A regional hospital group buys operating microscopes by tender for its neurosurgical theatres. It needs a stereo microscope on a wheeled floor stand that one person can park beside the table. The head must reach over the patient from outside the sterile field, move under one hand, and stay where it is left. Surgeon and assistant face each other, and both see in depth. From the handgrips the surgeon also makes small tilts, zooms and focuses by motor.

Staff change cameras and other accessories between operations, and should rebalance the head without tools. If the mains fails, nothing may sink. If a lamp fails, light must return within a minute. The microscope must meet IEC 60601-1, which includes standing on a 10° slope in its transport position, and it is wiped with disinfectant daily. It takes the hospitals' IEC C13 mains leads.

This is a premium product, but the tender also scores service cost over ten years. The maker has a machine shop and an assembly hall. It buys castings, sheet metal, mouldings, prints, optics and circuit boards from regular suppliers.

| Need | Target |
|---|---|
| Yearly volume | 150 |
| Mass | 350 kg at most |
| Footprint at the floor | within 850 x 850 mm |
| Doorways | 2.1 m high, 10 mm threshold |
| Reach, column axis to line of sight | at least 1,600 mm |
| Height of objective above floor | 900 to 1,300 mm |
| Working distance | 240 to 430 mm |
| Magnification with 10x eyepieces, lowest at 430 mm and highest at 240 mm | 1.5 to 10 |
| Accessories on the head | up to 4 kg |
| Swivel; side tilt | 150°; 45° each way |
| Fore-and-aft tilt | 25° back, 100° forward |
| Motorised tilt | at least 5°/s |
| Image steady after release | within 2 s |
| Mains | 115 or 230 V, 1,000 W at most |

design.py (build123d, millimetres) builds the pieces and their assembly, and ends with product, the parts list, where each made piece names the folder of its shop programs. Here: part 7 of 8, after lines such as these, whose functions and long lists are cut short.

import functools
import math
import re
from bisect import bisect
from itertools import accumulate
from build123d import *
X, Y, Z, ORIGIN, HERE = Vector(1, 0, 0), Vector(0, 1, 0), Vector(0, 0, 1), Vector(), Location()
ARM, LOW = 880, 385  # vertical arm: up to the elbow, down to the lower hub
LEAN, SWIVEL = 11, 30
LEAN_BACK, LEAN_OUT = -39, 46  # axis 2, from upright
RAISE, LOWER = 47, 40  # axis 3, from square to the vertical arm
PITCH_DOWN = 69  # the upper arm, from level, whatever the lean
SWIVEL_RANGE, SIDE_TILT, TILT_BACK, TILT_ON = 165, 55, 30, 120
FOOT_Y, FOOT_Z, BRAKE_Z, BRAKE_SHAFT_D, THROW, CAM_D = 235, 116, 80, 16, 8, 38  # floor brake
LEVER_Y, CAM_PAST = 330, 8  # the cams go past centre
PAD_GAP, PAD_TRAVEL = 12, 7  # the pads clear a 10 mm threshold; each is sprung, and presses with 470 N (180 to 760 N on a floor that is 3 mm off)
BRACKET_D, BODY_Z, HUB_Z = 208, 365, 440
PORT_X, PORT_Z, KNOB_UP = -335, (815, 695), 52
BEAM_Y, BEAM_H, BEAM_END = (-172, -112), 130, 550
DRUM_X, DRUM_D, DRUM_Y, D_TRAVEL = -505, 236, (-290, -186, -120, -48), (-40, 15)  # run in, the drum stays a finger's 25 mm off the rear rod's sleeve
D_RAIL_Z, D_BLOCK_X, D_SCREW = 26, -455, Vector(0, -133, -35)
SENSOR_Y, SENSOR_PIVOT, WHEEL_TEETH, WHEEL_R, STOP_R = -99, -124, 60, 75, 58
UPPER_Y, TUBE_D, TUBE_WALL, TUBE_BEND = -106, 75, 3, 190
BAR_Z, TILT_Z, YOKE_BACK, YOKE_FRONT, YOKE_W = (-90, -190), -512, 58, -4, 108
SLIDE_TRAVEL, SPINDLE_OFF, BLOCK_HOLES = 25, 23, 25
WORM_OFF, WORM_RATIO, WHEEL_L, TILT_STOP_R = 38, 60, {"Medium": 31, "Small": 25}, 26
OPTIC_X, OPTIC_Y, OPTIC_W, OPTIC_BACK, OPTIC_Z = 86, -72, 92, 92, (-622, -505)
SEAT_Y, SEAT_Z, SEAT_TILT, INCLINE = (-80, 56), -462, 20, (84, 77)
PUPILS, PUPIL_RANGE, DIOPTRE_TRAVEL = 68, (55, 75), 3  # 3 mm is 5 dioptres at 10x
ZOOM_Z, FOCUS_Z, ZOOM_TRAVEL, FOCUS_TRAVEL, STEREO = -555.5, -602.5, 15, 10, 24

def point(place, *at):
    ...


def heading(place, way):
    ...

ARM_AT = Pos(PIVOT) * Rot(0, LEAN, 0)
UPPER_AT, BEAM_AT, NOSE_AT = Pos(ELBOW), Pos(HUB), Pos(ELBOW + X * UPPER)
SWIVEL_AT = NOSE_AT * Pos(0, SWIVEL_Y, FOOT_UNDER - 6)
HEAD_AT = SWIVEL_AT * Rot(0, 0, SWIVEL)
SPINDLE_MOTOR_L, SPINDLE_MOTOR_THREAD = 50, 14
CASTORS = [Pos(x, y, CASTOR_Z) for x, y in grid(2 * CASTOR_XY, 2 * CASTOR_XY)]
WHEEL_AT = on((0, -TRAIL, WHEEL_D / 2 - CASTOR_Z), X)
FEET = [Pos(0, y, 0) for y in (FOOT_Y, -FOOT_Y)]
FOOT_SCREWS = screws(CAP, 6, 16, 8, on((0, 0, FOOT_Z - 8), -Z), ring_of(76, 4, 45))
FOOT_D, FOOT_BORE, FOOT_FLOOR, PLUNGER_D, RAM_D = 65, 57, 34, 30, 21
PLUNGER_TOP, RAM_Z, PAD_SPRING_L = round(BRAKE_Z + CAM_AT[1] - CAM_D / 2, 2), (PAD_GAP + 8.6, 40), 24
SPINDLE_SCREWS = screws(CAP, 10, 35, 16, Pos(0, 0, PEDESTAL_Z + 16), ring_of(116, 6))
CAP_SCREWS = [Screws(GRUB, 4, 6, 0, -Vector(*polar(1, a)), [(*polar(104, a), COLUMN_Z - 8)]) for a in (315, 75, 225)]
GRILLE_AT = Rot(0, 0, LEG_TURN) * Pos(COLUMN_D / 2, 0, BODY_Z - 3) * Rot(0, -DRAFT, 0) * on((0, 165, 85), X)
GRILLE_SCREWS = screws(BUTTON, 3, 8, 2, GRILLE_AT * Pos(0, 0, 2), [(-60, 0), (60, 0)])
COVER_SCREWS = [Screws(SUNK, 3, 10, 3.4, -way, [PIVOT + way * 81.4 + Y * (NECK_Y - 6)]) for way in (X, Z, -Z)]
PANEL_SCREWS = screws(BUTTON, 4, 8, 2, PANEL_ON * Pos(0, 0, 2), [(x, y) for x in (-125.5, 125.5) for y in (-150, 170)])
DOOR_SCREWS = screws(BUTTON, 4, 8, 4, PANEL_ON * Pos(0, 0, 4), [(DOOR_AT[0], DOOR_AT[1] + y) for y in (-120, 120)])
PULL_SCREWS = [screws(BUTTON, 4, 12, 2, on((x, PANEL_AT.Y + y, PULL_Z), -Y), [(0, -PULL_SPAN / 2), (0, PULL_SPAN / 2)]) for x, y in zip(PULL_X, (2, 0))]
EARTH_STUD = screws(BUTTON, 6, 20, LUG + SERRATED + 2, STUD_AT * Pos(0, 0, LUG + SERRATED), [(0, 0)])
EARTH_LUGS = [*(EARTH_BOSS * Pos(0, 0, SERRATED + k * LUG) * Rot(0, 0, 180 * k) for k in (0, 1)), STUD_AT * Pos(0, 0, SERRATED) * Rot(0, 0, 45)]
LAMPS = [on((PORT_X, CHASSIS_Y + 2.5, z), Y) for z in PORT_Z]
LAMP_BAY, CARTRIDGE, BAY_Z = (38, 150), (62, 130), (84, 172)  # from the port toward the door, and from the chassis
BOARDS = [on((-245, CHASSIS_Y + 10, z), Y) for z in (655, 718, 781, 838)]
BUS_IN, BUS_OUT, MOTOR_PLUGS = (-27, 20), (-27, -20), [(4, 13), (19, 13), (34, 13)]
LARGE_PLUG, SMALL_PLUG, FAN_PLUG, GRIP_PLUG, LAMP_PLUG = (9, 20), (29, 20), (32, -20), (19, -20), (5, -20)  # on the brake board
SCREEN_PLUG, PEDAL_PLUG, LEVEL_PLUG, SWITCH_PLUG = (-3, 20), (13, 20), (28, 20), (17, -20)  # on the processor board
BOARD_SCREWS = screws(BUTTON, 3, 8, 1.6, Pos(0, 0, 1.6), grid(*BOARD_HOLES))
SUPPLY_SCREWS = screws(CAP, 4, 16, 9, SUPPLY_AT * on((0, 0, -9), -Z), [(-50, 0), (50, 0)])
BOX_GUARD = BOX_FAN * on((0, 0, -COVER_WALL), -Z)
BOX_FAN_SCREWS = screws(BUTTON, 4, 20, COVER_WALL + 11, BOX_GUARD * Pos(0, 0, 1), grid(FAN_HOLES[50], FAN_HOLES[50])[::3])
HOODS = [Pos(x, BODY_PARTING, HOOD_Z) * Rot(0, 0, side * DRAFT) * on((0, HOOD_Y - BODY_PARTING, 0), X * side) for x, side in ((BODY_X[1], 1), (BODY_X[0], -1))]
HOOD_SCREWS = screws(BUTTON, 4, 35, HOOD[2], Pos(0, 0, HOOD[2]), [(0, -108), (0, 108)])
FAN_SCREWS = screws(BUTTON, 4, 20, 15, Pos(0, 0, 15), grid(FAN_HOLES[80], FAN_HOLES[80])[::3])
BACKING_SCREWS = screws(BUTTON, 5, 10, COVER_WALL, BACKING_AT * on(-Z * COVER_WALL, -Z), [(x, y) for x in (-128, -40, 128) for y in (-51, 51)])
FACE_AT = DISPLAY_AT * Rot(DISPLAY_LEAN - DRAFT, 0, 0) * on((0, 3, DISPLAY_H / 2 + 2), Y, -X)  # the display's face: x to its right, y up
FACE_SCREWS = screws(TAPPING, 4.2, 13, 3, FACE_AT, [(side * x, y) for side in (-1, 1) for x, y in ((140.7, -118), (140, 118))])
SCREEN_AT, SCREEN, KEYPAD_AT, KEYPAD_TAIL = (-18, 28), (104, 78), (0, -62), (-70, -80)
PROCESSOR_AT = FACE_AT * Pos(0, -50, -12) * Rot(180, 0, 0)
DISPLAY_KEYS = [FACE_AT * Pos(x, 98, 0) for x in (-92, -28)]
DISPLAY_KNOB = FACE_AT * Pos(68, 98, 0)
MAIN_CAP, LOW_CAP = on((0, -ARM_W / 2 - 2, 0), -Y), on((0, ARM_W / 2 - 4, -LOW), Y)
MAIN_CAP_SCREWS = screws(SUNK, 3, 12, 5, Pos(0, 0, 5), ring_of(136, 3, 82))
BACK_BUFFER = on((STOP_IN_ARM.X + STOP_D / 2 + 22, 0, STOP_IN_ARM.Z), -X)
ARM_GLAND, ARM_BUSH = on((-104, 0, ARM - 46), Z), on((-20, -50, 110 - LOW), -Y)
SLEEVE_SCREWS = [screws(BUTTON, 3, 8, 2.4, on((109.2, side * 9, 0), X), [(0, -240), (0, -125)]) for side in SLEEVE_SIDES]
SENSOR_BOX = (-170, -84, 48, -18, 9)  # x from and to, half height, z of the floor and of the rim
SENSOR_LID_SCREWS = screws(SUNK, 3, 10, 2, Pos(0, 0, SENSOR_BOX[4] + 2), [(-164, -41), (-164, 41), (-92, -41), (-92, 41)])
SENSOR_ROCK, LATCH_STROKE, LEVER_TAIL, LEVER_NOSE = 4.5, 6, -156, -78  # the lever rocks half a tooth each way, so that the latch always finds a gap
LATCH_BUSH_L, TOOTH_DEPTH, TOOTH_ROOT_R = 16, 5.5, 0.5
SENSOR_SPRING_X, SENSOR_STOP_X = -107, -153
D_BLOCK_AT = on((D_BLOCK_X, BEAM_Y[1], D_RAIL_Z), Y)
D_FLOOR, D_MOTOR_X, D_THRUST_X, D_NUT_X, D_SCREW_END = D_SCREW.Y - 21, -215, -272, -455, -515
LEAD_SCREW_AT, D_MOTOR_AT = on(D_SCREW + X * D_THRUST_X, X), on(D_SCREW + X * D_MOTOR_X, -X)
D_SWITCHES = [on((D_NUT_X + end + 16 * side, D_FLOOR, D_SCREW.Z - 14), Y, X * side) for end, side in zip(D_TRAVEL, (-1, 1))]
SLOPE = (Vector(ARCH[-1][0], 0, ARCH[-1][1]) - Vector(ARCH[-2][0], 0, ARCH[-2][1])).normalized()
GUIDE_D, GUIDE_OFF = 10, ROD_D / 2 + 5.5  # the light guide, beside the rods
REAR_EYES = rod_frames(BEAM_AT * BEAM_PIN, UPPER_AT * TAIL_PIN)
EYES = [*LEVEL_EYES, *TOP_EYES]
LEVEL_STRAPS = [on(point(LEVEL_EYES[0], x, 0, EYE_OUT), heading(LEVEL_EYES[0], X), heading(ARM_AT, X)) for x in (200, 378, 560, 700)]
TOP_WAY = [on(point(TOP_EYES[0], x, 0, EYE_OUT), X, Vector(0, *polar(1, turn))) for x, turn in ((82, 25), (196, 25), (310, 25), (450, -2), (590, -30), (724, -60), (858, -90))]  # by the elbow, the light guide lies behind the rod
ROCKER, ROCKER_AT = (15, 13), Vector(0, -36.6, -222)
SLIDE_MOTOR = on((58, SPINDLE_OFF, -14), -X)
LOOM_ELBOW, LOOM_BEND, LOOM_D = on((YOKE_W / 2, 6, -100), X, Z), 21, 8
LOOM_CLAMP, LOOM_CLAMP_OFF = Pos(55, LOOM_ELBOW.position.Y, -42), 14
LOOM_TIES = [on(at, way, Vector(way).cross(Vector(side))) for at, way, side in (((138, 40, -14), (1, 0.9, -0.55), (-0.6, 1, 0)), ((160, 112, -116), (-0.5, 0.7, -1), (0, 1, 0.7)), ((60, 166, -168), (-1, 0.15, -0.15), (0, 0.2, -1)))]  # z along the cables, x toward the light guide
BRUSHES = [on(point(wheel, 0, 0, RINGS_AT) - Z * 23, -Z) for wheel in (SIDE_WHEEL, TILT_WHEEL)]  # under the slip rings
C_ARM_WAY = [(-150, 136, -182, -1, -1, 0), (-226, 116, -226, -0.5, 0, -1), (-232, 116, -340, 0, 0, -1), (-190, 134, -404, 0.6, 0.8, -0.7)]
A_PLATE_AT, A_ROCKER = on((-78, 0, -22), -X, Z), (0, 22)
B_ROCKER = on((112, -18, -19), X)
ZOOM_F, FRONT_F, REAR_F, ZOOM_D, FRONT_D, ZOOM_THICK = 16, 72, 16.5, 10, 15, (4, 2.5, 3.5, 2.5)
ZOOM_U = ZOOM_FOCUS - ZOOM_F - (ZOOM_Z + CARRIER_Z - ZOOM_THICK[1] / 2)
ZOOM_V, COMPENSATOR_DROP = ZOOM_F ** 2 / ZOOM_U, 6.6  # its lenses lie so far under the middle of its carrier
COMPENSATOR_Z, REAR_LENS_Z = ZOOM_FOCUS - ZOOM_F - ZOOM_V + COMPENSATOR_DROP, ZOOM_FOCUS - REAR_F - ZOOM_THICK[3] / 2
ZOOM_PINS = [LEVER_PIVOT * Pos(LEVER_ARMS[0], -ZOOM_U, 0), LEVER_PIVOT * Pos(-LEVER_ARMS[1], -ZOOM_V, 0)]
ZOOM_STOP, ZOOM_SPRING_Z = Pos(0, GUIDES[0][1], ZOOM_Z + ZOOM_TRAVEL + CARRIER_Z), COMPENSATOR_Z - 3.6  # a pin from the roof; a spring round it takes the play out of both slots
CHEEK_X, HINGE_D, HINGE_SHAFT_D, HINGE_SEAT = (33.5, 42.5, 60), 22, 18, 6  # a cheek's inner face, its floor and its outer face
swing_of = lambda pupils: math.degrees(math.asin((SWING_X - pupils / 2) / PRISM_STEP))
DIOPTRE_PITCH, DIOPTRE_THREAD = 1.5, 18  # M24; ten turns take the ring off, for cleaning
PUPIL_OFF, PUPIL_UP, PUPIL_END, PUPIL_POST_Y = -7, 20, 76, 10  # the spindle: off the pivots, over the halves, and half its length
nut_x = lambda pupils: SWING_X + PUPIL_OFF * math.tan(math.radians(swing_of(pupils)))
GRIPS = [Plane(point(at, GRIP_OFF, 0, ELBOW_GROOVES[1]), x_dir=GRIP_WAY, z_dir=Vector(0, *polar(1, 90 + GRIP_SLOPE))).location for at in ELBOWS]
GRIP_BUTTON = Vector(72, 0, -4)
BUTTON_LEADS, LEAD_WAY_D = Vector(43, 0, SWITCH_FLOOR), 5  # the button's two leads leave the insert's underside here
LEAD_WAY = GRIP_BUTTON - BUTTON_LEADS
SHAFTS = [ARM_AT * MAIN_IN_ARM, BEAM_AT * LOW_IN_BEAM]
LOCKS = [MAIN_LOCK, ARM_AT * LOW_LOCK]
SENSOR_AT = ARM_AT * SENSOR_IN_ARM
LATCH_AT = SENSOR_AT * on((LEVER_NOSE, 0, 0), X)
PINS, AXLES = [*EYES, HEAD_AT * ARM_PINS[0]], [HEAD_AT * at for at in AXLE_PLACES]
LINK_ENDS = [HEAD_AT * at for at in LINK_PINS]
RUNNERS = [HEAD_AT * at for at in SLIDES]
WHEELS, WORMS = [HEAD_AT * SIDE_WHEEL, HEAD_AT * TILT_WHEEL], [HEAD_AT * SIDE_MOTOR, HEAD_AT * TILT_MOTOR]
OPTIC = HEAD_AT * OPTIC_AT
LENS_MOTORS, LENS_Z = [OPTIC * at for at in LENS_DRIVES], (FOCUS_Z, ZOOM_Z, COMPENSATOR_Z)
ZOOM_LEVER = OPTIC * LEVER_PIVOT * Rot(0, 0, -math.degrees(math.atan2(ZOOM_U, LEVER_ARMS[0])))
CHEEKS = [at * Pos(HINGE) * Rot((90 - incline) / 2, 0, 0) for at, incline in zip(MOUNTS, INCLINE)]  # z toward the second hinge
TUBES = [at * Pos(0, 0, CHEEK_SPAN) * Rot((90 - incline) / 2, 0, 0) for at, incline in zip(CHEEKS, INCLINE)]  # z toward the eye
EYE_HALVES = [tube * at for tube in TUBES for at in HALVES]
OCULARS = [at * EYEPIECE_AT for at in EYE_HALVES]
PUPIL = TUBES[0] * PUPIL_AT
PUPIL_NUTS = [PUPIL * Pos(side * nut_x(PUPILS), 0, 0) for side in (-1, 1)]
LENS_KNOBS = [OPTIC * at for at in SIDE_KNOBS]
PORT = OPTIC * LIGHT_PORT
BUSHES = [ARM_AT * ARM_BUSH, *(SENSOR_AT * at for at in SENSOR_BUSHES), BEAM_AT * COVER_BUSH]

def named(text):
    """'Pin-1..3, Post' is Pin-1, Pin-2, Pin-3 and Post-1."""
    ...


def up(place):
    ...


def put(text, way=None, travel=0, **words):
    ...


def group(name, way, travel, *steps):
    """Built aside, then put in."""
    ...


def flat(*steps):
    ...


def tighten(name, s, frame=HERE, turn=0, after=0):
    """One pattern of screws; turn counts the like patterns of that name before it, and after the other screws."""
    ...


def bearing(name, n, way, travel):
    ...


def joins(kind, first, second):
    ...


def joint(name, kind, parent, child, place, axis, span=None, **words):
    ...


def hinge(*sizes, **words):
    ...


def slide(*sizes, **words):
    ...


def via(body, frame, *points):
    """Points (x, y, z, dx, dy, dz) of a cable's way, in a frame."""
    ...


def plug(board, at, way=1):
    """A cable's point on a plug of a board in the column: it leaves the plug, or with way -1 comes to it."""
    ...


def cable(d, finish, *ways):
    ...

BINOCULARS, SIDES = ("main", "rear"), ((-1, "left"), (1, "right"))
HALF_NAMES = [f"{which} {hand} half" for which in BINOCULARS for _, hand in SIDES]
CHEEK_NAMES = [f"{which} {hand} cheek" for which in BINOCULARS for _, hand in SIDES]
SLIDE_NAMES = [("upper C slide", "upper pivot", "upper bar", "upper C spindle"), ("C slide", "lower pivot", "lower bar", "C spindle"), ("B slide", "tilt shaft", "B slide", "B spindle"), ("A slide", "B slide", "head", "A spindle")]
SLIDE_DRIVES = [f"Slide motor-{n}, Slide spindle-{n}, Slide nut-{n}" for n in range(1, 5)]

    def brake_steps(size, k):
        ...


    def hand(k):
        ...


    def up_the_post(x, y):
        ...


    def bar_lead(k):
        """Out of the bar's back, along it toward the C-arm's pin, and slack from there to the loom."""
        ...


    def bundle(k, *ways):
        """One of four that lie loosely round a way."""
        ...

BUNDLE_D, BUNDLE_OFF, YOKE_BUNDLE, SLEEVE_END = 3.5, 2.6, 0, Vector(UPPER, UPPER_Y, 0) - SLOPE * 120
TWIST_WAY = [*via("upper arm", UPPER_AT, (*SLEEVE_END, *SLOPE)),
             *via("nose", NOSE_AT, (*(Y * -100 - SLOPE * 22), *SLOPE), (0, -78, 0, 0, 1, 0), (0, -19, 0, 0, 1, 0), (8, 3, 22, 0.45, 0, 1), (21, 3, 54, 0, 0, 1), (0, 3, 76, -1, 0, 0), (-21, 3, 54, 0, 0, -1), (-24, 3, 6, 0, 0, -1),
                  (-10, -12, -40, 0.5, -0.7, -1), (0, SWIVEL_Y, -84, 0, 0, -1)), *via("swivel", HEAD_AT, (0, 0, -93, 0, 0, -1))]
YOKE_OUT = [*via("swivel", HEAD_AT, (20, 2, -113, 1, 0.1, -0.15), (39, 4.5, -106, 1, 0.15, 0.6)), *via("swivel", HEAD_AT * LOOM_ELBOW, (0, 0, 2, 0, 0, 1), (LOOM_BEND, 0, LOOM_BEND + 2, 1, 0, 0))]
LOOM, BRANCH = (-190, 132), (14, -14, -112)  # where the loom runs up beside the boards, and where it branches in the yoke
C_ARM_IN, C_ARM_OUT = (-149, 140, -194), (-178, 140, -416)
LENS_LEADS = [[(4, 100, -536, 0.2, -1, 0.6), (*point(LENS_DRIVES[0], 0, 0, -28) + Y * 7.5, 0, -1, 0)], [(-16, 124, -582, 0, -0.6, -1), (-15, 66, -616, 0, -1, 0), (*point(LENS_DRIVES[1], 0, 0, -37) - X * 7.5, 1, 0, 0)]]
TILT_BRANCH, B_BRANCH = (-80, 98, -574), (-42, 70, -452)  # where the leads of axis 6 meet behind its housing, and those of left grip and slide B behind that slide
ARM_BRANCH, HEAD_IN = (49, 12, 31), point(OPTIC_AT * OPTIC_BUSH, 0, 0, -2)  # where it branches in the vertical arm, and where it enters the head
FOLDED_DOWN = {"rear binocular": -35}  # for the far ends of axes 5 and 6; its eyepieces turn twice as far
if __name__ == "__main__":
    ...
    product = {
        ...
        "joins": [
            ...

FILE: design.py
            *joins("press", "Bearing 6804 outer-1..6", "Yoke, Yoke, Yoke, Yoke, Tilt housing, Tilt lid"), *joins("glue", "Brush holder-1..2", "Yoke, Tilt housing"), *joins("glue", "Bearing 6804 inner-3..4", "Side tilt shaft"),
            *joins("glue", "Worm-1..2", "Tilt motor shaft-1..2"), *joins("glue", "Bearing 626 inner-1..4", "Tilt motor shaft-1..2"), *joins("glue", "Bearing 626 outer-1..4", "Yoke, Tilt housing"),
            *joins("glue", "Slide cap, Yoke box, Beam plate, Rod collar", "B slide, Yoke, Beam, Levelling rod"),
            *joins("press", "Guide rod-1..2, Zoom stop pin", "Optic roof"), *joins("press", "Objective barrel", "Optic floor"), *joins("glue", "Lens motor-1..2", "Optic roof, Optic floor"), *joins("glue", "Lens shelf", "Guide rod-1..2"),
            *joins("press", "Zoom pin-1..2", "Zoom carrier, Compensator carrier"), *joins("press", "Knob gear-1..2", "Knob shaft-1..2"), *joins("press", "Knob bush-1..2", "Optical body"),
            *joins("glue", "Light port, Light rod", "Light tube"), *joins("glue", "Condenser lens, Light prism, Front zoom lens-1..2", "Lens shelf"), *joins("glue", "Rear zoom lens-1..2, Erecting prism-1..2", "Optic roof"),
            *joins("glue", "Zoom lens-1..2, Compensator lens-1..2", "Zoom carrier, Compensator carrier"), *joins("glue", "Focus lens, Splitter prism, Splitter wedge", "Focus carrier, Splitter, Splitter prism"),
            *(join for kind, name in (("glue", "Hinge prism"), ("press", "Hinge shaft")) for join in joins(kind, f"{name}-1..8", "Binocular base-1..2, Binocular body-1..2")),
            *joins("glue", "Base prism-1..4, Tube lens-1..4", "Binocular base-1..2, Binocular base-1..2"), *joins("glue", "Half prism-1..4", "Binocular half-1..4"), *joins("press", "Hinge gear-1..8", "Hinge shaft-1..8"),
            *joins("glue", "Cheek prism-1..4, Cheek cover-1..4", "Binocular cheek-1..4, Binocular cheek-1..4"), *joins("press", "Hinge barrel-1..8", "Binocular cheek-1..4, Binocular cheek-1..4"),
            *joins("press", "Swing barrel-1..4", "Binocular body-1..2"), *joins("press", "Swing shaft-1..4", "Half floor-1..4"), *joins("glue", "Eyepiece lens-1..4", "Dioptre ring-1..4"),
            *joins("press", "Pupil support", "Binocular body"), *joins("press", "Pupil knob-1..2", "Pupil spindle"),
            *joins("press", "Clamp pin-1..2", "Grip clamp-1..2"), *joins("glue", "Grip collar-1..2", "Grip-1..2"), *joins("glue", "Grip switches-1..2, Grip button-1..2", "Grip-1..2, Grip-1..2"),
        ],
        "joints": [
            hinge("axis 1", "base", "column", Pos(0, 0, HUB_Z), Z, holds_by=named("Large brake stator-1, Large brake armature-1")),
            # Axes 2 and 3 limit each other: the pitch stop ends the upper arm's fall, and the drum's bumper its rise when the arm leans back. The whole lean is free with the arm lowered and the drum run out.
            hinge("axis 2", "column", "arm", ARM_AT, Y, [LEAN_BACK - LEAN, LEAN_OUT - LEAN], holds_by=named("Large brake stator-2, Large brake armature-2"), after={"axis 3": LEAN_OUT - LEAN - PITCH_DOWN, "D slide": D_TRAVEL[0]}),
            hinge("axis 3", "arm", "upper arm", UPPER_AT, -Y, [-LOWER - LEAN, RAISE - LEAN], holds_by=named("Large brake stator-3, Large brake armature-3")),
            hinge("nose pivot", "upper arm", "nose", NOSE_AT, Y),
            hinge("axis 4", "nose", "swivel", SWIVEL_AT, Z, [-SWIVEL_RANGE, SWIVEL_RANGE], holds_by=named("Small brake stator-1, Small brake armature-1")),
            hinge("axis 5", "swivel", "lower pivot", RUNNERS[1], Z, [-SIDE_TILT, SIDE_TILT], after=FOLDED_DOWN),
            hinge("C-arm pin", "lower bar", "C-arm", AXLES[0], Z), hinge("tilt housing pin", "C-arm", "tilt housing", AXLES[1], Z),
            hinge("axis 6", "tilt housing", "tilt shaft", RUNNERS[2], -Z, [-TILT_BACK, TILT_ON], after=FOLDED_DOWN),
            hinge("tail pin", "upper arm", "rear rod", REAR_EYES[1], Z), hinge("rear rod pin", "rear rod", "beam", REAR_EYES[0], Z), hinge("levelling rod pin", "column", "levelling rod", EYES[0], Z),
            hinge("crank pivot", "upper arm", "crank", UPPER_AT, Y), hinge("top rod pin", "crank", "top rod", EYES[2], Z),
            hinge("upper bar pivot", "swivel", "upper pivot", RUNNERS[0], Z), hinge("tilt link pin", "lower bar", "tilt link", LINK_ENDS[0], Z),
            # Each C bar has its own drive. One motor board runs both in step by their encoders, and stops both if they differ by 0.5 mm; the encoders also end each slide's travel short of its stops.
            *(slide(name, parent, child, at, X, [-SLIDE_TRAVEL, SLIDE_TRAVEL]) for (name, parent, child, _), at in zip(SLIDE_NAMES, RUNNERS)),
            *(hinge(rotor, child, rotor, at * SLIDE_MOTOR, Z) for (_, _, child, rotor), at in zip(SLIDE_NAMES, RUNNERS)),
            slide("D slide", "beam", "weight", BEAM_AT * D_BLOCK_AT, X, D_TRAVEL), hinge("lead screw", "beam", "lead screw", BEAM_AT * LEAD_SCREW_AT, Z),
            hinge("side worm", "swivel", "side worm", WORMS[0], Z), hinge("tilt worm", "tilt housing", "tilt worm", WORMS[1], Z),
            *(slide(name, "head", name, OPTIC * Pos(0, 0, z), Z, [-travel, travel]) for name, z, travel in zip(("focus", "zoom"), LENS_Z, (FOCUS_TRAVEL, ZOOM_TRAVEL))),
            *(hinge(name, "head", name, at, Z) for name, at in zip(("focus spindle", "zoom spindle"), LENS_MOTORS)),
            *(hinge(name, "head", name, at, Z) for name, at in zip(("focus knob", "zoom knob"), LENS_KNOBS)),
            slide("compensator", "head", "compensator", OPTIC * Pos(0, 0, COMPENSATOR_Z), Z, [ZOOM_V - ZOOM_F ** 2 / (ZOOM_U + side * ZOOM_TRAVEL) for side in (-1, 1)]), hinge("zoom lever", "head", "zoom lever", ZOOM_LEVER, Z),
            # A binocular's first hinge goes through 90 degrees and its second through as many, so that the eyepieces go through 180.
            *(each for k, which in enumerate(BINOCULARS) for span in [[-INCLINE[k] / 2, 90 - INCLINE[k] / 2]] for each in (
                hinge(f"{which} binocular", "head", CHEEK_NAMES[2 * k], CHEEKS[k], -X, span, holds_by=named(f"Hinge barrel-{2 * k + 1}, Hinge shaft-{2 * k + 1}")),
                hinge(f"{which} bridge", CHEEK_NAMES[2 * k], f"{which} binocular", TUBES[k], -X, span, holds_by=named(f"Hinge barrel-{2 * k + 5}, Hinge shaft-{2 * k + 5}")),
                hinge(CHEEK_NAMES[2 * k + 1], "head", CHEEK_NAMES[2 * k + 1], CHEEKS[k], -X))),
            *(hinge(name, f"{BINOCULARS[k // 2]} binocular", name, at, Z * SIDES[k % 2][0], [swing_of(PUPILS) - swing_of(pupils) for pupils in PUPIL_RANGE] if k > 1 else None,
                    holds_by=named(f"Swing barrel-{k + 1}, Swing shaft-{k + 1}")) for k, (name, at) in enumerate(zip(HALF_NAMES, EYE_HALVES))),
            hinge("pupil knob", "main binocular", "pupil knob", PUPIL, X, [360 * (nut_x(pupils) - nut_x(PUPILS)) for pupils in PUPIL_RANGE]),
            *(slide(f"{hand} pupil nut", "main binocular", f"{hand} pupil nut", at, X * side, [nut_x(pupils) - nut_x(PUPILS) for pupils in PUPIL_RANGE]) for (side, hand), at in zip(SIDES, PUPIL_NUTS)),

            *(joint(f"dioptre {n}", "screw", name, f"dioptre {n}", at, Z, [360 * lift / DIOPTRE_PITCH for lift in (-DIOPTRE_TRAVEL, DIOPTRE_THREAD - DIOPTRE_TRAVEL)], pitch=DIOPTRE_PITCH, comes_out=True) for n, (name, at) in enumerate(zip(HALF_NAMES, OCULARS), 1)),
            hinge("sensor lever", "arm", "sensor lever", SENSOR_AT * Pos(SENSOR_PIVOT, 0, 0), Z, [-SENSOR_ROCK, SENSOR_ROCK]), slide("latch", "sensor lever", "latch", LATCH_AT, Z, [0, LATCH_STROKE]),
            slide("arm lock", "column", "arm lock", LOCKS[0], -Z, [0, 8], holds_by=named("Arm lock, Arm lock pin")), slide("beam lock", "arm", "beam lock", LOCKS[1], -Z, [0, 8], holds_by=named("Beam lock, Beam lock pin")),
            # The floor pushes each pad up against its spring, by what the cam's stroke exceeds the gap.
            hinge("floor brake", "base", "floor brake", Pos(0, LEVER_Y, BRAKE_Z), -Y, [0, 180], after={f"pad {k}": 2 * THROW - PAD_GAP for k in (1, 2)}),
            *(slide(f"foot {k}", "base", f"foot {k}", at, -Z, [0, 2 * THROW]) for k, at in enumerate(FEET, 1)),
            *(slide(f"pad {k}", f"foot {k}", f"pad {k}", at, Z, [0, PAD_TRAVEL]) for k, at in enumerate(FEET, 1)),
            *(hinge(f"castor {k}", "base", f"castor {k}", at, Z) for k, at in enumerate(CASTORS, 1)), *(hinge(f"wheel {k}", f"castor {k}", f"wheel {k}", at * WHEEL_AT, Z) for k, at in enumerate(CASTORS, 1)),
        ],
        "stops": [{"joint": name, "at": at, "between": named(pair)} for name, at, pair in (
            ("axis 2", LEAN_BACK - LEAN, "Back buffer, Stop post"), ("axis 2", LEAN_OUT - LEAN, "Arm post, Forward buffer"),
            ("axis 3", -LOWER - LEAN, "Toothed wheel, Hub stop pin"), ("axis 3", RAISE - LEAN, "Toothed wheel, Hub stop pin"),
            ("axis 4", -SWIVEL_RANGE, "Swivel stop pin, Swivel spindle"), ("axis 4", SWIVEL_RANGE, "Swivel stop pin, Swivel spindle"),
            ("axis 5", -SIDE_TILT, "Side stop pin, Side tilt shaft"), ("axis 5", SIDE_TILT, "Side stop pin, Side tilt shaft"),
            ("axis 6", -TILT_BACK, "Tilt stop pin, Tilt shaft"), ("axis 6", TILT_ON, "Tilt stop pin, Tilt shaft"),
            ("focus", -FOCUS_TRAVEL, "Ball bushing-2, Optic floor"), ("focus", FOCUS_TRAVEL, "Ball bushing-2, Lens shelf"), ("zoom", -ZOOM_TRAVEL, "Ball bushing-4, Lens shelf"), ("zoom", ZOOM_TRAVEL, "Zoom carrier, Zoom stop pin"),
            *((f"pad {k}", at, f"Foot ram-{k}, Ram screw-{k}") for k in (1, 2) for at in (0, PAD_TRAVEL)),
            ("floor brake", 0, "Brake lever, Lever stop-2"), ("floor brake", 180, "Brake lever, Lever stop-1"),
            ("sensor lever", -SENSOR_ROCK, "Sensor lever, Sensor stop-2"), ("sensor lever", SENSOR_ROCK, "Sensor lever, Sensor stop-1"))],
        "loops": [*({"between": [name, f"{hand} pupil nut"], "type": "slot", "at": point(nut, 0, 0, -PUPIL_UP), "axis": up(nut), "along": heading(at, Y)} for (_, hand), name, nut, at in zip(SIDES, HALF_NAMES, PUPIL_NUTS, EYE_HALVES)),
                  *({"between": ["zoom lever", name], "type": "slot", "at": point(OPTIC * at, 0, 0, 2), "axis": up(ZOOM_LEVER), "along": heading(ZOOM_LEVER, way)} for name, at, way in zip(("zoom", "compensator"), ZOOM_PINS, (X, Y))),
                  *({"between": [CHEEK_NAMES[2 * k + 1], f"{which} binocular"], "at": point(TUBES[k], CHEEK_X[0], 0, 0), "axis": heading(TUBES[k], X)} for k, which in enumerate(BINOCULARS)),
                  *({"between": pair, "at": at.position, "axis": up(at)} for pair, at in (
                      (["arm", "beam"], SHAFTS[1]), (["levelling rod", "crank"], EYES[1]), (["top rod", "nose"], EYES[3]), (["upper bar", "C-arm"], PINS[4]), (["tilt link", "tilt housing"], LINK_ENDS[1])))],
        "couples": [
            {"follows": "lead screw", "drive": "D slide", "ratio": -360 / 4, "between": named("Lead screw, Lead nut"), "unit": True},
            # The controller runs the upper C bar's motor in step with the lower's, by their encoders.
            {"follows": "upper C slide", "drive": "C slide", "ratio": 1, "between": named("Slide motor-1..2")},
            *({"follows": rotor, "drive": name, "ratio": -360, "between": named(unit)[1:], "unit": True} for unit, (name, _, _, rotor) in zip(SLIDE_DRIVES, SLIDE_NAMES)),
            *({"follows": f"{name} spindle", "drive": name, "ratio": 360 * sign, "between": named(f"Lens spindle-{n}, Lens nut-{n}"), "unit": True} for name, n, sign in (("focus", 1, 1), ("zoom", 2, -1))),
            *({"follows": f"{name} knob", "drive": f"{name} spindle", "ratio": sign, "between": named(f"Knob gear-{n}, Spindle gear-{n}"), "unit": True} for name, n, sign in (("focus", 1, 1), ("zoom", 2, -1))),
            *({"follows": f"{which} bridge", "drive": f"{which} binocular", "ratio": 1, "between": named(f"Hinge gear-{2 * k + 5}, Hinge gear-{2 * k + 1}"), "planet": True} for k, which in enumerate(BINOCULARS)),
            *({"follows": f"{hand} pupil nut", "drive": "pupil knob", "ratio": 1 / 360, "between": named(f"Pupil nut-{n}, Pupil spindle"), "unit": True, "left": side > 0} for n, (side, hand) in enumerate(SIDES, 1)),
            *({"follows": rotor, "drive": name, "ratio": WORM_RATIO, "between": named(f"Worm-{n}, {rotor.capitalize()} wheel"), "unit": True} for n, rotor, name in ((1, "side worm", "axis 5"), (2, "tilt worm", "axis 6"))),
        ],
        "followers": [{"joint": f"foot {k}", "between": named(f"Foot plunger-{k}, Brake cam-{k}"), "toward": -1} for k in (1, 2)],
        "springs": [{"copy": "Zoom spring-1", "from": ["head", point(OPTIC, 0, ZOOM_STOP.position.Y, OPTIC_Z[1])], "to": ["compensator", point(OPTIC, 0, ZOOM_STOP.position.Y, ZOOM_SPRING_Z)]},
                    *({"copy": f"Foot spring-{k}", "from": ["base", point(at, 0, 0, FOOT_FLOOR)], "to": [f"foot {k}", point(at, 0, 0, PLUNGER_TOP - 5)]} for k, at in enumerate(FEET, 1)),
                    *({"copy": f"Pad spring-{k}", "from": [f"pad {k}", point(at, 0, 0, RAM_Z[1])], "to": [f"foot {k}", point(at, 0, 0, RAM_Z[1] + PAD_SPRING_L)]} for k, at in enumerate(FEET, 1)),
                    *({"copy": f"Centring spring-{k}", "from": ["arm", point(SENSOR_AT, SENSOR_SPRING_X, side * 34, -12)], "to": ["sensor lever", point(SENSOR_AT, SENSOR_SPRING_X, side * 6, -12)]} for k, side in ((1, -1), (2, 1)))],
        "rolls": {"along": Y, "wheels": [[f"wheel {k}", f"Castor wheel-{k}"] for k in range(1, 5)]},
        # Axes 1 to 4 are moved by hand and have brakes only. On axes 5 and 6 the worm turns the closed brake, for fine moves; the peak is where the brake slips.
        "drives": [
            *({"joint": name, "by": named(f"Tilt motor-{n}, Tilt motor shaft-{n}"), "rated": 10, "peak": slip, "speed": 6, "brake": True} for n, name, slip in ((1, "axis 5", 15), (2, "axis 6", 10))),
            *({"joint": name, "by": named(f"Slide motor-{n}, Slide spindle-{n}"), "rated": 300, "peak": 450, "speed": 1.8} for n, (name, *_) in enumerate(SLIDE_NAMES, 1)),
            {"joint": "D slide", "by": named("D motor, D motor shaft"), "rated": 700, "peak": 1200, "speed": 8},
            *({"joint": name, "by": named(f"Lens motor-{n}, Lens spindle-{n}"), "rated": 60, "peak": 100, "speed": 3} for n, name in ((1, "focus"), (2, "zoom"))),
            {"joint": "latch", "by": named("Solenoid, Solenoid latch"), "rated": 3, "peak": 5, "speed": 100},
        ],
        "tools": [{"on": "Objective barrel-1", "at": point(OPTIC, 0, 0, OPTIC_Z[0] - 27), "payload_kg": 4}],
        # Mains: 115 or 230 V, 8 A, from the fused inlet through the two-pole switch to both ballasts and the power supply. Earth goes from the inlet to its own screw in the body, and a second lead bonds the panel and its equipotential stud; their seats are bare.
        # Lamps: each ballast gives its xenon lamp 14 V, 21 A, while the brake board enables it through the lamp's door switch. The display's two keys choose the main lamp, the spare or neither; the light knobs set the enable's pulse width.
        # Each module's own fan draws air through its cartridge. The two hood fans blow out, and draw through the grille and the body's floor.
        # 24 V, 12.5 A, from the power supply to the brake board, and on with the RS-485 bus to the three motor boards and the processor board; each makes its own 5 V.
        # Brake board: three large brakes (1.4 A each), a medium one (0.75 A), two small ones (0.5 A each) and the solenoid (0.25 A); the grip buttons hold the brakes' rail on, so that a broken wire applies them.
        # For balancing, the rail comes on through the held balance button and a transistor in series, and brake 3 alone opens, with the latch in.
        # It opens for 0.1 s at a time, every 0.7 s, until the arm has sunk onto the lever's stop, and only then stays open. Slides A, B and C are set with their rockers. The fans run whenever 24 V is there.
        # Motor boards, three bridges each (2.9 A at most), with the encoders: axes 5 and 6 (1 A each), slides A and B, the two C bars, zoom and focus (0.6 A each), and slide D (1.5 A).
        # Processor board: imbalance and limit switches, grips, rockers, potentiometers, pedal, keypad and screen. There is no stop button: the mains switch cuts everything, and all brakes close.
        # The loom has 66 FEP cores in the main shaft (10 mm) and 54 beyond the elbow (9 mm; 14 at most in each 3.5 mm bundle), of 0.14 mm2, and 0.34 mm2 for brake 3 and slide D; encoders and switches share their supply.
        # Cables that end on one another are branches of it; its plugs away from the boards aren't drawn
        "cables": [
            cable(GUIDE_D, "black rubber", via("column", HERE, (PORT_X, 303, PORT_Z[0], 0, 1, 0), (-308, 387, 862, 1, 0, 1), (-235, 352, 897, 1, -0.8, 0), (-130, 298, 897, 1, -0.7, 0), (-100, 190, 900, 0, -1, 0),
                                               (-112, 70, 925, -0.1, -1, 0.8), (-123, 46, 1020, 0, 0, 1)),
                  *(via("levelling rod", at, (GUIDE_OFF, 0, 0, 0, 0, 1)) for at in LEVEL_STRAPS), via("crank", UPPER_AT, (-210, 46, -40, 0.5, 0, 1), (-110, 46, 70, 1, 0, 0.6), (0, 49, 106, 1, 0, 0.2)),
                  *(via("top rod", at, (GUIDE_OFF, 0, 0, 0, 0, 1)) for at in TOP_WAY), via("nose", NOSE_AT, (-10, 50, 92, 1, 0, -0.4), (118, 46, 72, 1, -0.1, -0.3), (156, 20, 10, -0.2, -0.3, -1)),
                  via("swivel", HEAD_AT, (108, -12, 18, 0, 1, -0.7)), *(via("swivel", HEAD_AT * at, ((LOOM_D + GUIDE_D) / 2, 0, 0, 0, 0, 1)) for at in LOOM_TIES),
                  via("C-arm", HEAD_AT, (-80, 170, -180, -1, 0, 0), *C_ARM_WAY, (-150, 176, -530, 0.2, 0.2, -1)), via("head", HEAD_AT, (-40, 215, -625, 1, 0.2, 0)),
                  via("head", PORT, (0, 0, 50, 0, 0, -1), (0, 0, 2, 0, 0, -1))),
            cable(10, "black rubber", plug(BOARDS[0], SMALL_PLUG), via("column", HERE, (*LOOM, 670, 0, 0, 1), (*LOOM, 880, 0, 0, 1), (-175, 115, 990, 0.5, 0, 1), (-60, 104, 1088, 1, 0, 0), (18, 96, 1088, 1, 0, 0), (48, 128, 1088, 0, 1, 0), (48, 185, 1088, 0, 1, 0), (80, 226, 1088, 1, 0, 0)),
                  via("arm", ARM_AT, (0, 190, 0, 0, -1, 0), (-2, 42, -4, 0, -1, 0), (6.5, 21, -2, 1, -1, 0.2), (27, 12, 2, 1, 0, 0.25), (43, 12, 13, 0.8, 0, 1), (*ARM_BRANCH, 0, 0, 1))),
            cable(9, "black rubber", via("arm", ARM_AT, (*ARM_BRANCH, 0, 0, 1), (46, 12, 43, -0.5, 0, 1), (37, 12, 53, -1, 0, 0.7), (-40, 12, 100, -1, -0.1, 1), (-100, 0, 260, 0, 0, 1), (-100, 0, 640, 0, 0, 1), (-104, 0, 770, 0, 0, 1)),
                  via("arm", ARM_AT * ARM_GLAND, (0, 0, 38, 0, 0, 1))),
            cable(15, "black rubber", via("arm", ARM_AT * ARM_GLAND, (0, 0, 38, 0, 0, 1)), via("upper arm", UPPER_AT, (-118, -20, 75, -0.1, -0.2, 1), (-80, -66, 172, 1, -1, 0), (-44, UPPER_Y, 112, 0, 0, -1), (-44, UPPER_Y, 90, 0, 0, -1))),
            cable(9, "black rubber", via("upper arm", UPPER_AT, (-44, UPPER_Y, 89, 0, 0, -1), (-44, UPPER_Y, 28, 0, 0, -1), (-12, UPPER_Y - 4, 0, 1, -0.3, 0), (50, UPPER_Y - 16, 0, 1, 0, 0), (127, UPPER_Y, 4, 1, 0, 0.2),
                                         (402, UPPER_Y, 120, 1, 0, 0.2), (740, UPPER_Y, 118, 1, 0, -0.3), (*SLEEVE_END, *SLOPE))),
            # Axis 4: the loom's sleeve ends under the access plate. Four loose bundles go on through the nose shaft, round a slack loop in the nose link and down the spindle: 0.6 m, so that 165 degrees twist them by 275 a metre.
            # One stays in the yoke; the other three leave it by the elbow, and are sleeved again.
            *(cable(BUNDLE_D, "black rubber", bundle(k, TWIST_WAY, via("swivel", HEAD_AT, (*BRANCH, 1, -1, 0)) if k == YOKE_BUNDLE else YOKE_OUT)) for k in range(4)),
            cable(LOOM_D, "light grey rubber", YOKE_OUT[-1:], via("swivel", HEAD_AT * LOOM_CLAMP, (LOOM_CLAMP_OFF, 0, 0, 0, 0, 1)), via("swivel", HEAD_AT, (98, 13, -6, 1, 0.4, 0.3)),
                  *(via("swivel", HEAD_AT * at, (0, 0, 0, 0, 0, 1)) for at in LOOM_TIES), via("C-arm", HEAD_AT, (-80, 172, -191, -1, 0, 0), (*C_ARM_IN, -1, -1, 0))),
            cable(8, "light grey rubber", via("C-arm", HEAD_AT, (*C_ARM_IN, -1, -1, 0), (-238, 126, -232, -0.3, 0, -1), (-242, 126, -345, 0.2, 0, -1), (*C_ARM_OUT, 0.5, 1, -0.6))),
            cable(7, "light grey rubber", via("C-arm", HEAD_AT, (*C_ARM_OUT, 0.5, 1, -0.6), (-140, 160, -540, 0.3, 0, -1)),
                  via("head", HEAD_AT, (-10, 160, -680, 1, 0, 0), (OPTIC_X + 20, 154, -600, 0, -0.2, 1), (*(HEAD_IN + Y * 22), 0, -1, 0), (*HEAD_IN, 0, -1, 0))),
            # Left grip, slide B and head turn together about axis 6, so that their leads meet on the head, and only the grey loop crosses that axis.
            cable(5, "black rubber", via("tilt shaft", HEAD_AT * GRIPS[0], (-16, 0, 13, -1, 0, 0), (-50, 0, 16, -1, 0, 0.2)), via("tilt shaft", HEAD_AT, (-108, 34, -378, 1, 0.1, 0)), via("B slide", HEAD_AT, (*B_BRANCH, 0.3, 0.4, -1))),
            cable(4, "black rubber", via("B slide", RUNNERS[2], (100, SPINDLE_OFF + 7.5, -14, 0, 1, 0), (100, 43, -14, 0, 1, 0)), via("B slide", HEAD_AT, (*B_BRANCH, 0, 0.4, -1))),
            cable(5, "black rubber", via("B slide", HEAD_AT, (*B_BRANCH, 0.3, 0.4, -1)), via("head", HEAD_AT, (20, 150, -548, 1, 0.6, -0.4), (*(HEAD_IN + Y * 22), 0.3, -1, 0))),
            cable(5, "black rubber", via("head", HEAD_AT * GRIPS[1], (-16, 0, 13, -1, 0, 0), (-50, 0, 16, -1, 0, 0.2)), via("head", HEAD_AT, (140, 150, -505, -1, 0, -0.6), (*(HEAD_IN + Y * 22), -0.5, -1, -0.5))),
            cable(6, "light grey rubber", via("arm", SENSOR_AT, (-130, -34, 0, 0, -1, 0), (-130, -62, 0, 0, -1, 0)),
                  via("beam", BEAM_AT, (-125, -150, -140, 0.3, -1, 0), (-92, BEAM_Y[0] - 10, -96, 0, 0, 1), (-92, BEAM_Y[0] - 10, -70, 0, 0, 1), (-108, BEAM_Y[0] - 2, D_SCREW.Z + 8, 0, 1, 0), (-113, D_SCREW.Y, D_SCREW.Z, -0.4, 1, 0))),
            *(cable(3, "black rubber", via("beam", BEAM_AT, (-113, D_SCREW.Y, D_SCREW.Z, 0, -1, side), *((x, D_FLOOR + 2, D_SCREW.Z + side * 20, -1, 0, 0) for x in (-150, turn)),
                                           (*point(at, 11, 0, 3), -1, 0, -0.5 * side))) for at, side, turn in zip(D_SWITCHES, (-1, 1), (-480, -300))),
            cable(4, "black rubber", via("arm", ARM_AT, (20, 0, 60 - LOW, 0, 0, 1), (20, 0, -200, 0, 0, 1), (62, 14, -30, 0, 0, 1), (*ARM_BRANCH, -0.2, 0, 1))),
            cable(5.5, "black rubber", via("arm", ARM_AT, (*ARM_BRANCH, 0.2, 0, -1), (62, 9, -30, 0, 0, -1), (15, 0, -200, -0.3, 0, -1), (*(ARM_BUSH.position + Y * 6), 0, -1, 0), (-26, -68, 110 - LOW, -1, -0.5, 0), (-120, SENSOR_Y + 4, 76 - LOW, -0.4, -0.1, -1)), via("arm", SENSOR_AT, (-130, 50, 0, 0, -1, 0), (-130, 30, 0, 0, -1, 0), (-130, -34, 0, 0, -1, 0))),
            *(cable(3, "black rubber", via("arm", SENSOR_AT, (-130, -34, 0, 0, 1, 0), (-140, side * 14, SENSOR_BOX[3] + 6, 0, 0, -1))) for side in (-1, 1)),
            cable(3, "black rubber", via("arm", SENSOR_AT, (-130, -34, 0, 0, 1, 0)), via("sensor lever", LATCH_AT, (0, 0, -LATCH_BUSH_L - 21, 0, 0, 1))),
            *(cable(d, finish, via("column", HERE, *way)) for d, finish, way in (
                (5, "black rubber", ((-320, 238, 530, 0, -1, 0), (-320, 205, 575, 0, 0, 1), (-320, 254, 616, 0, 1, 0))),
                (5, "black rubber", ((-320, 254, 628, 0, -1, 0), (-335, 190, 610, -0.2, -1, -0.6), (-344, 160.5, 595, 0, -1, 0))),
                (5, "black rubber", ((-314, 254, 628, 0, -1, 0), (-270, 195, 610, 1, -1, -0.3), (-246, 160.5, 595, 0, -1, 0))),
                (5, "black rubber", ((-326, 254, 628, 0, -1, 0), (-387, 150, 633, 0, -1, 0), (-387, 98, 633, 0, -1, 0), (-372, 81, 596, 0.5, 0, -1), (-350, 66, 562, 0, -1, 0), (-350, 40, 533, 0, 0, -1))),
                (6, "red rubber", ((-344, 130, 610, 0, 0, 1), (-340, 130, 657, 0, 0, 1))),
                (6, "red rubber", ((-246, 140, 610, 0, 0, 1), (-250, 150, 740, 0, 0, 1), (-297, 150, 815, -1, 0, 0))),
                (3, "black rubber", ((-274, 14, 520, 1, 0, 0), (-240, 14, 540, 1, 0, 0.5), (-225, 14, 550, 1, 0, 0))))),
            cable(5, "red rubber", via("column", HERE, (-340, 40, 533, 0, 0, 1), (-340, 66, 562, 0, 1, 0), (-300, 81, 600, 1, 0, 0.5), (-190, 81, 622, 1, 0, 0), (-168, 105, 622, 0, 1, 0), (-230, 140, 624, -1, 0, 0)), plug(BOARDS[0], BUS_IN, -1)),
            cable(3, "green rubber", via("column", HERE, (-320, 238, 500, 0, -1, 0), (-262, 150, 466, 0.1, -1, 0)), via("column", EARTH_LUGS[0], (31, 0, 16, 0, 0, -1), (17, 0, 2.25, -1, 0, 0))),
            cable(3, "green rubber", via("column", EARTH_LUGS[1], (17, 0, 2.25, 1, 0, 0), (31, 0, 16, 0, 0, 1)), via("column", HERE, (-326, 170, 466, 0, 1, 0)), via("column", EARTH_LUGS[2], (31, 0, 16, 0, 0, -1), (17, 0, 2.25, -1, 0, 0))),
            *(cable(4, "grey rubber", plug(a, BUS_OUT), plug(b, BUS_IN, -1)) for a, b in zip(BOARDS, BOARDS[1:])),
            *(cable(3, "black rubber", plug(board, at), via("column", HERE, (*LOOM, point(board, *at, 0).Z + 35, 0, 0, 1)))
              for board, at in [(BOARDS[0], FAN_PLUG), (BOARDS[0], GRIP_PLUG), (BOARDS[0], LARGE_PLUG), *((board, at) for board in BOARDS[1:] for at in MOTOR_PLUGS)]),
            cable(4, "black rubber", plug(BOARDS[0], LARGE_PLUG), via("column", HERE, (-190, 150, 628, 1, 0, -0.3), (-172, 165, 560, 0, 0, -1), (-150, 170, 440, 1, 0, 0), (-126, 168, 440, 1, -0.3, 0), (-40, 70, 460, 0.5, -1, 0), (-28, 48.5, 460, 0.5, -1, 0))),
            cable(4, "black rubber", plug(BOARDS[0], LARGE_PLUG), via("column", HERE, (-196, 142, 690, 0, 0, 1), (-196, 142, 880, 0, 0, 1), (-60, 112, 1080, 1, 0, 0), (22, 106, 1083, 1, 0, 0), (48, 130, 1083, 0, 1, 0), (56, 156, 1085, 1, 1, 0))),
            cable(3, "black rubber", plug(BOARDS[0], FAN_PLUG), via("column", HERE, (-165, 174, 748, 1, 0, 0), (-140.5, 174, 748, 1, 0, 0))),
            cable(3, "black rubber", plug(BOARDS[0], FAN_PLUG), via("column", HERE, (-290, 174, 750, -1, 0, 0), (-450.5, 174, 748, -1, 0, 0))),
            *(cable(3, "black rubber", plug(BOARDS[0], LAMP_PLUG), via("column", HERE, (-262, 140, 652, -1, 0, 0.3)), via("column", at, (LAMP_BAY[0] + 20, 0, BAY_Z[0], 0, 0, 1))) for at in LAMPS),
            *(cable(3, "black rubber", via("column", lamp, (LAMP_BAY[0] + 30, 0, BAY_Z[0], 0, 0, -1)), via("column", HERE, (-266, 152, 650, 0, 0, -1), (x, 172, 622, 0, 0.3, -1), (x, 160.5, 585, 0, -1, 0))) for lamp, x in zip(LAMPS, (-246, -344))),
            *(cable(3, "black rubber", plug(BOARDS[0], FAN_PLUG), via("column", at, (LAMP_BAY[1] - 10, 0, BAY_Z[0], 0, 0, 1))) for at in LAMPS),
            cable(5, "grey rubber", plug(BOARDS[3], BUS_OUT), up_the_post(-3, -2), plug(PROCESSOR_AT, BUS_IN, -1)),
            cable(4, "grey rubber", via("column", HERE, (-205, 258, 470, 0, -1, 0), (-172, 190, 560, 0, -0.2, 1), (-172, 180, 900, 0, 0, 1)), up_the_post(3, -2), plug(PROCESSOR_AT, PEDAL_PLUG, -1)),
            cable(4, "black rubber", via("column", HERE, (*LOOM, 880, 0, 0, 1)), up_the_post(0, 3.5), plug(PROCESSOR_AT, SWITCH_PLUG, -1)),
            *(cable(d, "grey rubber", plug(PROCESSOR_AT, at), via("column", FACE_AT, (*to, 0, 0, 1))) for d, at, to in (
                (4, SCREEN_PLUG, (*SCREEN_AT, -12)), (1, SCREEN_PLUG, (*KEYPAD_TAIL, 0)), *((1.5, Vector(LEVEL_PLUG) + X * x / 2, point(FACE_AT.inverse() * DISPLAY_KNOB, x, 0, -16)) for x in (-5, 0, 5)),
                *((1.5, Vector(SWITCH_PLUG) + X * (10 * k + x / 2 - 5), point(FACE_AT.inverse() * at, x, 0, -24)) for k, at in enumerate(DISPLAY_KEYS) for x in (-5, 5)))),
            # In the yoke one bundle branches to the buttons, the brakes of axes 4 and 5 and the side-tilt motor.
            *(cable(1.5, "black rubber", via("swivel", HEAD_AT, *way)) for x in (-3, 3) for way in (
                [(x, -37, -122, 0, 1, 0), (x + 8, -26, -119, 1, 1, 0.4), (*BRANCH, 0, 1, 0.4)], [(*(ROCKER_AT + (0, 9.8, x)), 1, 0.1, 0), (30, x / 2 - 25, x / 2 - 217, 1, 0.2, 0.6), (43, x - 22, -190, 0, 0, 1), (28, x - 18, -150, 0, 0, 1), (*BRANCH, -1, 1, 0.5)])),
            cable(3, "black rubber", via("swivel", HEAD_AT, (20, -20, -76, 1, -1, -0.4), (30, -28, -96, 0, 0, -1), (*BRANCH, -1, 1, 0))),
            cable(3, "black rubber", via("swivel", HEAD_AT, (*point(BRUSHES[0], 0, 0, 6) - X * 3, -1, 0, 0), (-33, 10, BAR_Z[1], 0, 0, 1), (-10, 6, -135, 1, -0.3, 1), (*BRANCH, 1, -1, 0.6))),
            cable(2.5, "black rubber", via("swivel", WORMS[0], (0, 0, -72, 0, 0, -1)), via("swivel", HEAD_AT, (37, 8, -79, -0.1, -1, 0), (34, -14, -95, -0.2, -0.3, -1), (*BRANCH, -1, 0.2, -0.1))),
            # The two C motors join the loom where it enters the C-arm; the motor and brake of axis 6 where it leaves, by a slack loop round the head's axle. In the head it branches to slide A, focus and zoom.
            *(cable(3, "light grey rubber", bar_lead(k), via("C-arm", HEAD_AT, *way, (*C_ARM_IN, -1, -1, 0))) for k, way in enumerate(([(-30, 185, -110, -1, 0.5, -0.6), (-100, 186, -186, -1, -0.5, -0.4)], [(-70, 182, -204, -1, 0.1, 0)]))),
            cable(4, "light grey rubber", via("head", RUNNERS[3], *((x, SPINDLE_OFF, -14, 1, 0, 0) for x in (SLIDE_MOTOR.position.X + SPINDLE_MOTOR_L, 122))), via("head", HEAD_AT, (50, 132, -570, 1, 0.3, 0.2), (*(HEAD_IN + Y * 22), 0.5, -1, 0))),
            cable(3, "black rubber", via("tilt housing", WORMS[1], (0, 0, -72, 0, 0, -1)), via("tilt housing", HEAD_AT, (-79, 52, -399, 0, 1, 0), (-79, 66, -413, 0, 0, -1), (-76, 78, -490, 0, 0, -1), (-76, 78, -550, 0, 0, -1), (*TILT_BRANCH, -0.2, 1, -0.3))),
            cable(3, "light grey rubber", via("tilt housing", HEAD_AT * BRUSHES[1], (0, 0, 20, 0, 0, 1)), via("tilt housing", HEAD_AT, (-85, 22, -576, 0, 1, 0), (*TILT_BRANCH, -0.2, 1, -0.3))),
            cable(5, "light grey rubber", via("tilt housing", HEAD_AT, (*TILT_BRANCH, -0.2, 1, -0.3)), via("C-arm", HEAD_AT, (-150, 178, -550, -0.4, 0.2, 1), (*C_ARM_OUT, -0.5, -1, 0.6))),
            *(cable(4, "black rubber", via("head", HEAD_AT, (*HEAD_IN, 0, -1, 0)), via("head", OPTIC, *way)) for way in LENS_LEADS),
            # The light's potentiometer and the rockers of slides A and B have three leads each; the rockers' join the lead of their slide's motor.
            *(cable(1, "black rubber", via("head", HEAD_AT, (*HEAD_IN, 0, -1, 0)),
                    via("head", OPTIC, *((x + k, y, z, *way) for x, y, z, *way in ((26, 96, -614, 0, -1, -0.3), (27, 60, -620.5, 0, -1, 0), (28, 42, -620.5, 0, -1, 0), (32, 34, -620.5, 1, -0.8, 0)))),
                    via("head", LENS_KNOBS[2], (2 * k, -6, -7, 0, 1, 0))) for k in (-1, 0, 1)),

            *(cable(1, "black rubber", via("head", RUNNERS[3], *((x, y + k, z, 1, 0, 0) for x, y, z in ((-71, A_ROCKER[1], -18), (-56, A_ROCKER[1], -18), (-40, 12, -20.5), (36, 12, -20.5), (57, 27, -18))))) for k in (-1, 0, 1)),
            *(cable(1, "black rubber", via("B slide", RUNNERS[2], (*point(B_ROCKER, 3 * k, 0, -9), -1, 0, 0), (100, SPINDLE_OFF - 7.5, k - 14, 0, 1, 0))) for k in (-1, 0, 1)),
            # In each grip, two leads join the button to the insert.
            *(cable(1.2, "grey rubber", via(body, HEAD_AT * at, *((*(end + Y * y), *LEAD_WAY) for end in (BUTTON_LEADS, GRIP_BUTTON - LEAD_WAY.normalized() * 4))))
              for body, at in zip(("tilt shaft", "head"), GRIPS) for y in (-0.8, 0.8)),
        ],
        "order": flat(
            put("Base"), [put(f"Castor stem-{k}, Castor fork-{k}, Castor wheel-{k}", -Z, 100) for k in range(1, 5)],
            [[group(f"foot {k}", -Z, 100, put(f"Foot guide-{k}"), put(f"Foot spring-{k}", Z, 84),
                    group(f"plunger {k}", Z, 104, put(f"Foot plunger-{k}"), put(f"Pad spring-{k}", -Z, 37), put(f"Foot ram-{k}", -Z, 13), put(f"Ram screw-{k}", X, 7)), put(f"Floor pad-{k}", -Z, 12), put(f"Brake cam-{k}", Z, 50)),
              tighten("Foot screw", FOOT_SCREWS, HERE, k - 1)] for k in (1, 2)],
            put("Brake shaft", Y, 610), put("Cam screw-1..2", X, 34), put("Lever stop-1..2", Y, 14), put("Brake lever", Y, 24), put("Shaft pin-1..2", -Z, 72), put("Star knob", Y, 9),
            put("Column spindle", Z, 14), tighten("Spindle screw", SPINDLE_SCREWS), put("Lower taper bearing cone, Lower taper bearing cup", Z, 200), put("Bracket", Z, 230),
            put("Upper taper bearing cone, Upper taper bearing cup", Z, 84), put("Large locknut-1", Z, 64), brake_steps("Large", 0),
            put("Body", Z, 10), put("Panel screw-8", -Y, 10), put("Body screw-1..4", -Z, 100), put("Column housing", Z, 150), put("Housing screw-1..3", Z, 185), put("Column cap", Z, 16),
            [tighten("Column cap screw", s, HERE, k) for k, s in enumerate(CAP_SCREWS)], put("Grille", up(GRILLE_AT), 5), tighten("Cover screw", GRILLE_SCREWS),
            put("Power supply", -Y, 5), tighten("Supply screw", SUPPLY_SCREWS),
            group("supply box", -Y, 92, put("Supply box"), put("Cover block-1..4", Y, 16), put("Supply fan", Y, 90), put("Fan guard", up(BOX_GUARD), 3), tighten("Fan screw", BOX_FAN_SCREWS),
                  put("Plain nut-1..2", BOX_FAN_SCREWS.way, 8)), put("Box screw-1..4", path=[Y * 40, (30, 0, 40), Y * 200]),
            group("handle", -X, 360, put("Push handle"), put("Handle plug, Handle end", X, 12), put("Handle post-1..2", Y, 8), put("Handle post-3..4", -Y, 8)),
            put("Handle screw-1..2", path=[Y * 45, (20, 0, -80), Y * 220]), put("Handle screw-3..4", path=[-Y * 28, (-12, 0, -80), Y * 110]),
            group("chassis", Y, 200, put("Chassis"), put("Chassis standoff-1..16", -Y, 12), put("Brake board, Motor board-1..3", Y, 5), [tighten("Board screw", BOARD_SCREWS, at, k) for k, at in enumerate(BOARDS)],
                  put("Clinch nut-1..8", -Y, 3)), put("Chassis screw-1..4", Y, 200),
            [put(name, Y, 195) for name in ("Earth washer-1", "Earth terminal-1", "Earth terminal-2", "Earth washer-2", "Earth screw")],
            put("Xenon lamp-1, Lamp cartridge-1", Y, 190), put("Xenon lamp-2, Lamp cartridge-2", Y, 190), put("Lamp ballast-1..2", Y, 190), put("Lamp screw-1..8", Y, 195),
            group("panel", Y, 46, put("Rear panel"), put("Clinch nut-9..10", -Y, 3), put("Mains inlet, Mains switch, Pedal socket", Y, 44), put("Pull handle-2", Y, 5), tighten("Pull handle screw", PULL_SCREWS[1], HERE, 1),
                  put("Earth washer-3", -Y, 3), put("Earth terminal-3", -Y, 3), tighten("Earth stud", EARTH_STUD), put("Earth washer-4", Y, 20), put("Earth nut-1", Y, 20), put("Earth nut-2", Y, 20)), tighten("Panel screw", PANEL_SCREWS), put("Control knob-1..2", Y, 18),
            group("door", Y, 6, put("Lamp door"), put("Pull handle-1", Y, 5), tighten("Pull handle screw", PULL_SCREWS[0])), tighten("Panel screw", DOOR_SCREWS, after=4),
            [[put(f"Lamp fan-{k + 1}", up(at), 5), tighten("Fan screw", FAN_SCREWS, at, k, 2)] for k, at in enumerate(HOODS)],
            [put(f"Hood spacer-{2 * k + 1}..{2 * k + 2}", up(at), 5) for k, at in enumerate(HOODS)], put("Hood-1", up(HOODS[0]), 24),
            group("hood", up(HOODS[1]), 24, put("Hood-2"), put("Cable hook", up(HOODS[1]), 5), put("Panel screw-7", up(HOODS[1]), 9), put("Plain nut-3", -up(HOODS[1]), 26)),
            [tighten("Hood screw", HOOD_SCREWS, at, k) for k, at in enumerate(HOODS)],
            group("display housing", Z, 5, put("Display housing"), put("Backing plate", Y, 132), put("Display sleeve-1..4", -Z, 5), tighten("Backing screw", BACKING_SCREWS)),
            put("Display screw-1..4", path=[Z * 60, Y * 140]), put("Cover block-5..8", up(FACE_AT), 16),
            group("display", up(FACE_AT), 30, put("Display panel"), put("Display standoff-1..4", up(FACE_AT), 14), put("Screen, Potentiometer", -up(FACE_AT), 22), put("Display key-1..2, Keypad, Display bezel", up(FACE_AT), 26),
                  put("Control knob-3", up(FACE_AT), 18), put("Processor board", -up(FACE_AT), 5), tighten("Board screw", BOARD_SCREWS, PROCESSOR_AT, 4)), tighten("Display panel screw", FACE_SCREWS),
            put("Stop post", -Y, 20), put("Forward buffer", -Z, 12), bearing("Pivot bearing", 1, -Y, 18), bearing("Pivot bearing", 2, Y, 42),

            group("vertical arm", -Y, 145, put("Vertical arm"), put("Pivot shaft-1", -Y, 252), put("Flange screw-1..6", -Y, 50), put("Main cap", -Y, 5), tighten("Arm cap screw", MAIN_CAP_SCREWS, ARM_AT * MAIN_CAP),
                  put("Front arm sleeve", -Y, 56), put("Rear arm sleeve", Y, 56), [tighten("Cover screw", s, ARM_AT, k, 2) for k, s in enumerate(SLEEVE_SCREWS)], put("Arm screw-1..4", -Y, 10), put("Arm post", Y, 18),
                  put("Back buffer", up(ARM_AT * BACK_BUFFER), 12), put("Cable gland-2", up(ARM_AT), 10), put("Cable bush-1", -Y, 8), bearing("Elbow bearing", 1, -Y, 16), bearing("Elbow bearing", 2, Y, 16)),
            put("Large locknut-2", Y, 64), brake_steps("Large", 1), put("Brake cover", Y, 50), [tighten("Brake cover screw", s, HERE, k) for k, s in enumerate(COVER_SCREWS)], put("Arm lock, Arm lock pin", up(LOCKS[0]), 56),
            group("hub", -Y, 44, put("Hub housing"), put("Hub stop pin", -Y, 42), bearing("Pivot bearing", 3, -Y, 36), bearing("Pivot bearing", 4, Y, 18),
                  group("sensor", heading(ARM_AT, -X), 14, put("Sensor box"), put("Sensor stop-1..2", -Y, 42), [put(f"Cable bush-{k + 1}", up(BUSHES[k]), 8) for k in (1, 2)], put("Imbalance switch-1..2", -Y, 30), put("Switch screw-1..2", -Y, 36),
                        group("sensor lever", -Y, 30, put("Sensor lever"), put("Solenoid, Solenoid latch", up(LATCH_AT), 40), put("Latch bush", up(LATCH_AT), 20)), put("Sensor pivot", -Y, 40), put("Centring spring-1..2", -Y, 28),
                        put("Sensor lid", -Y, 3), tighten("Sensor lid screw", SENSOR_LID_SCREWS, SENSOR_AT)), put("Sensor box screw-1..2", heading(ARM_AT, -X), 98)),
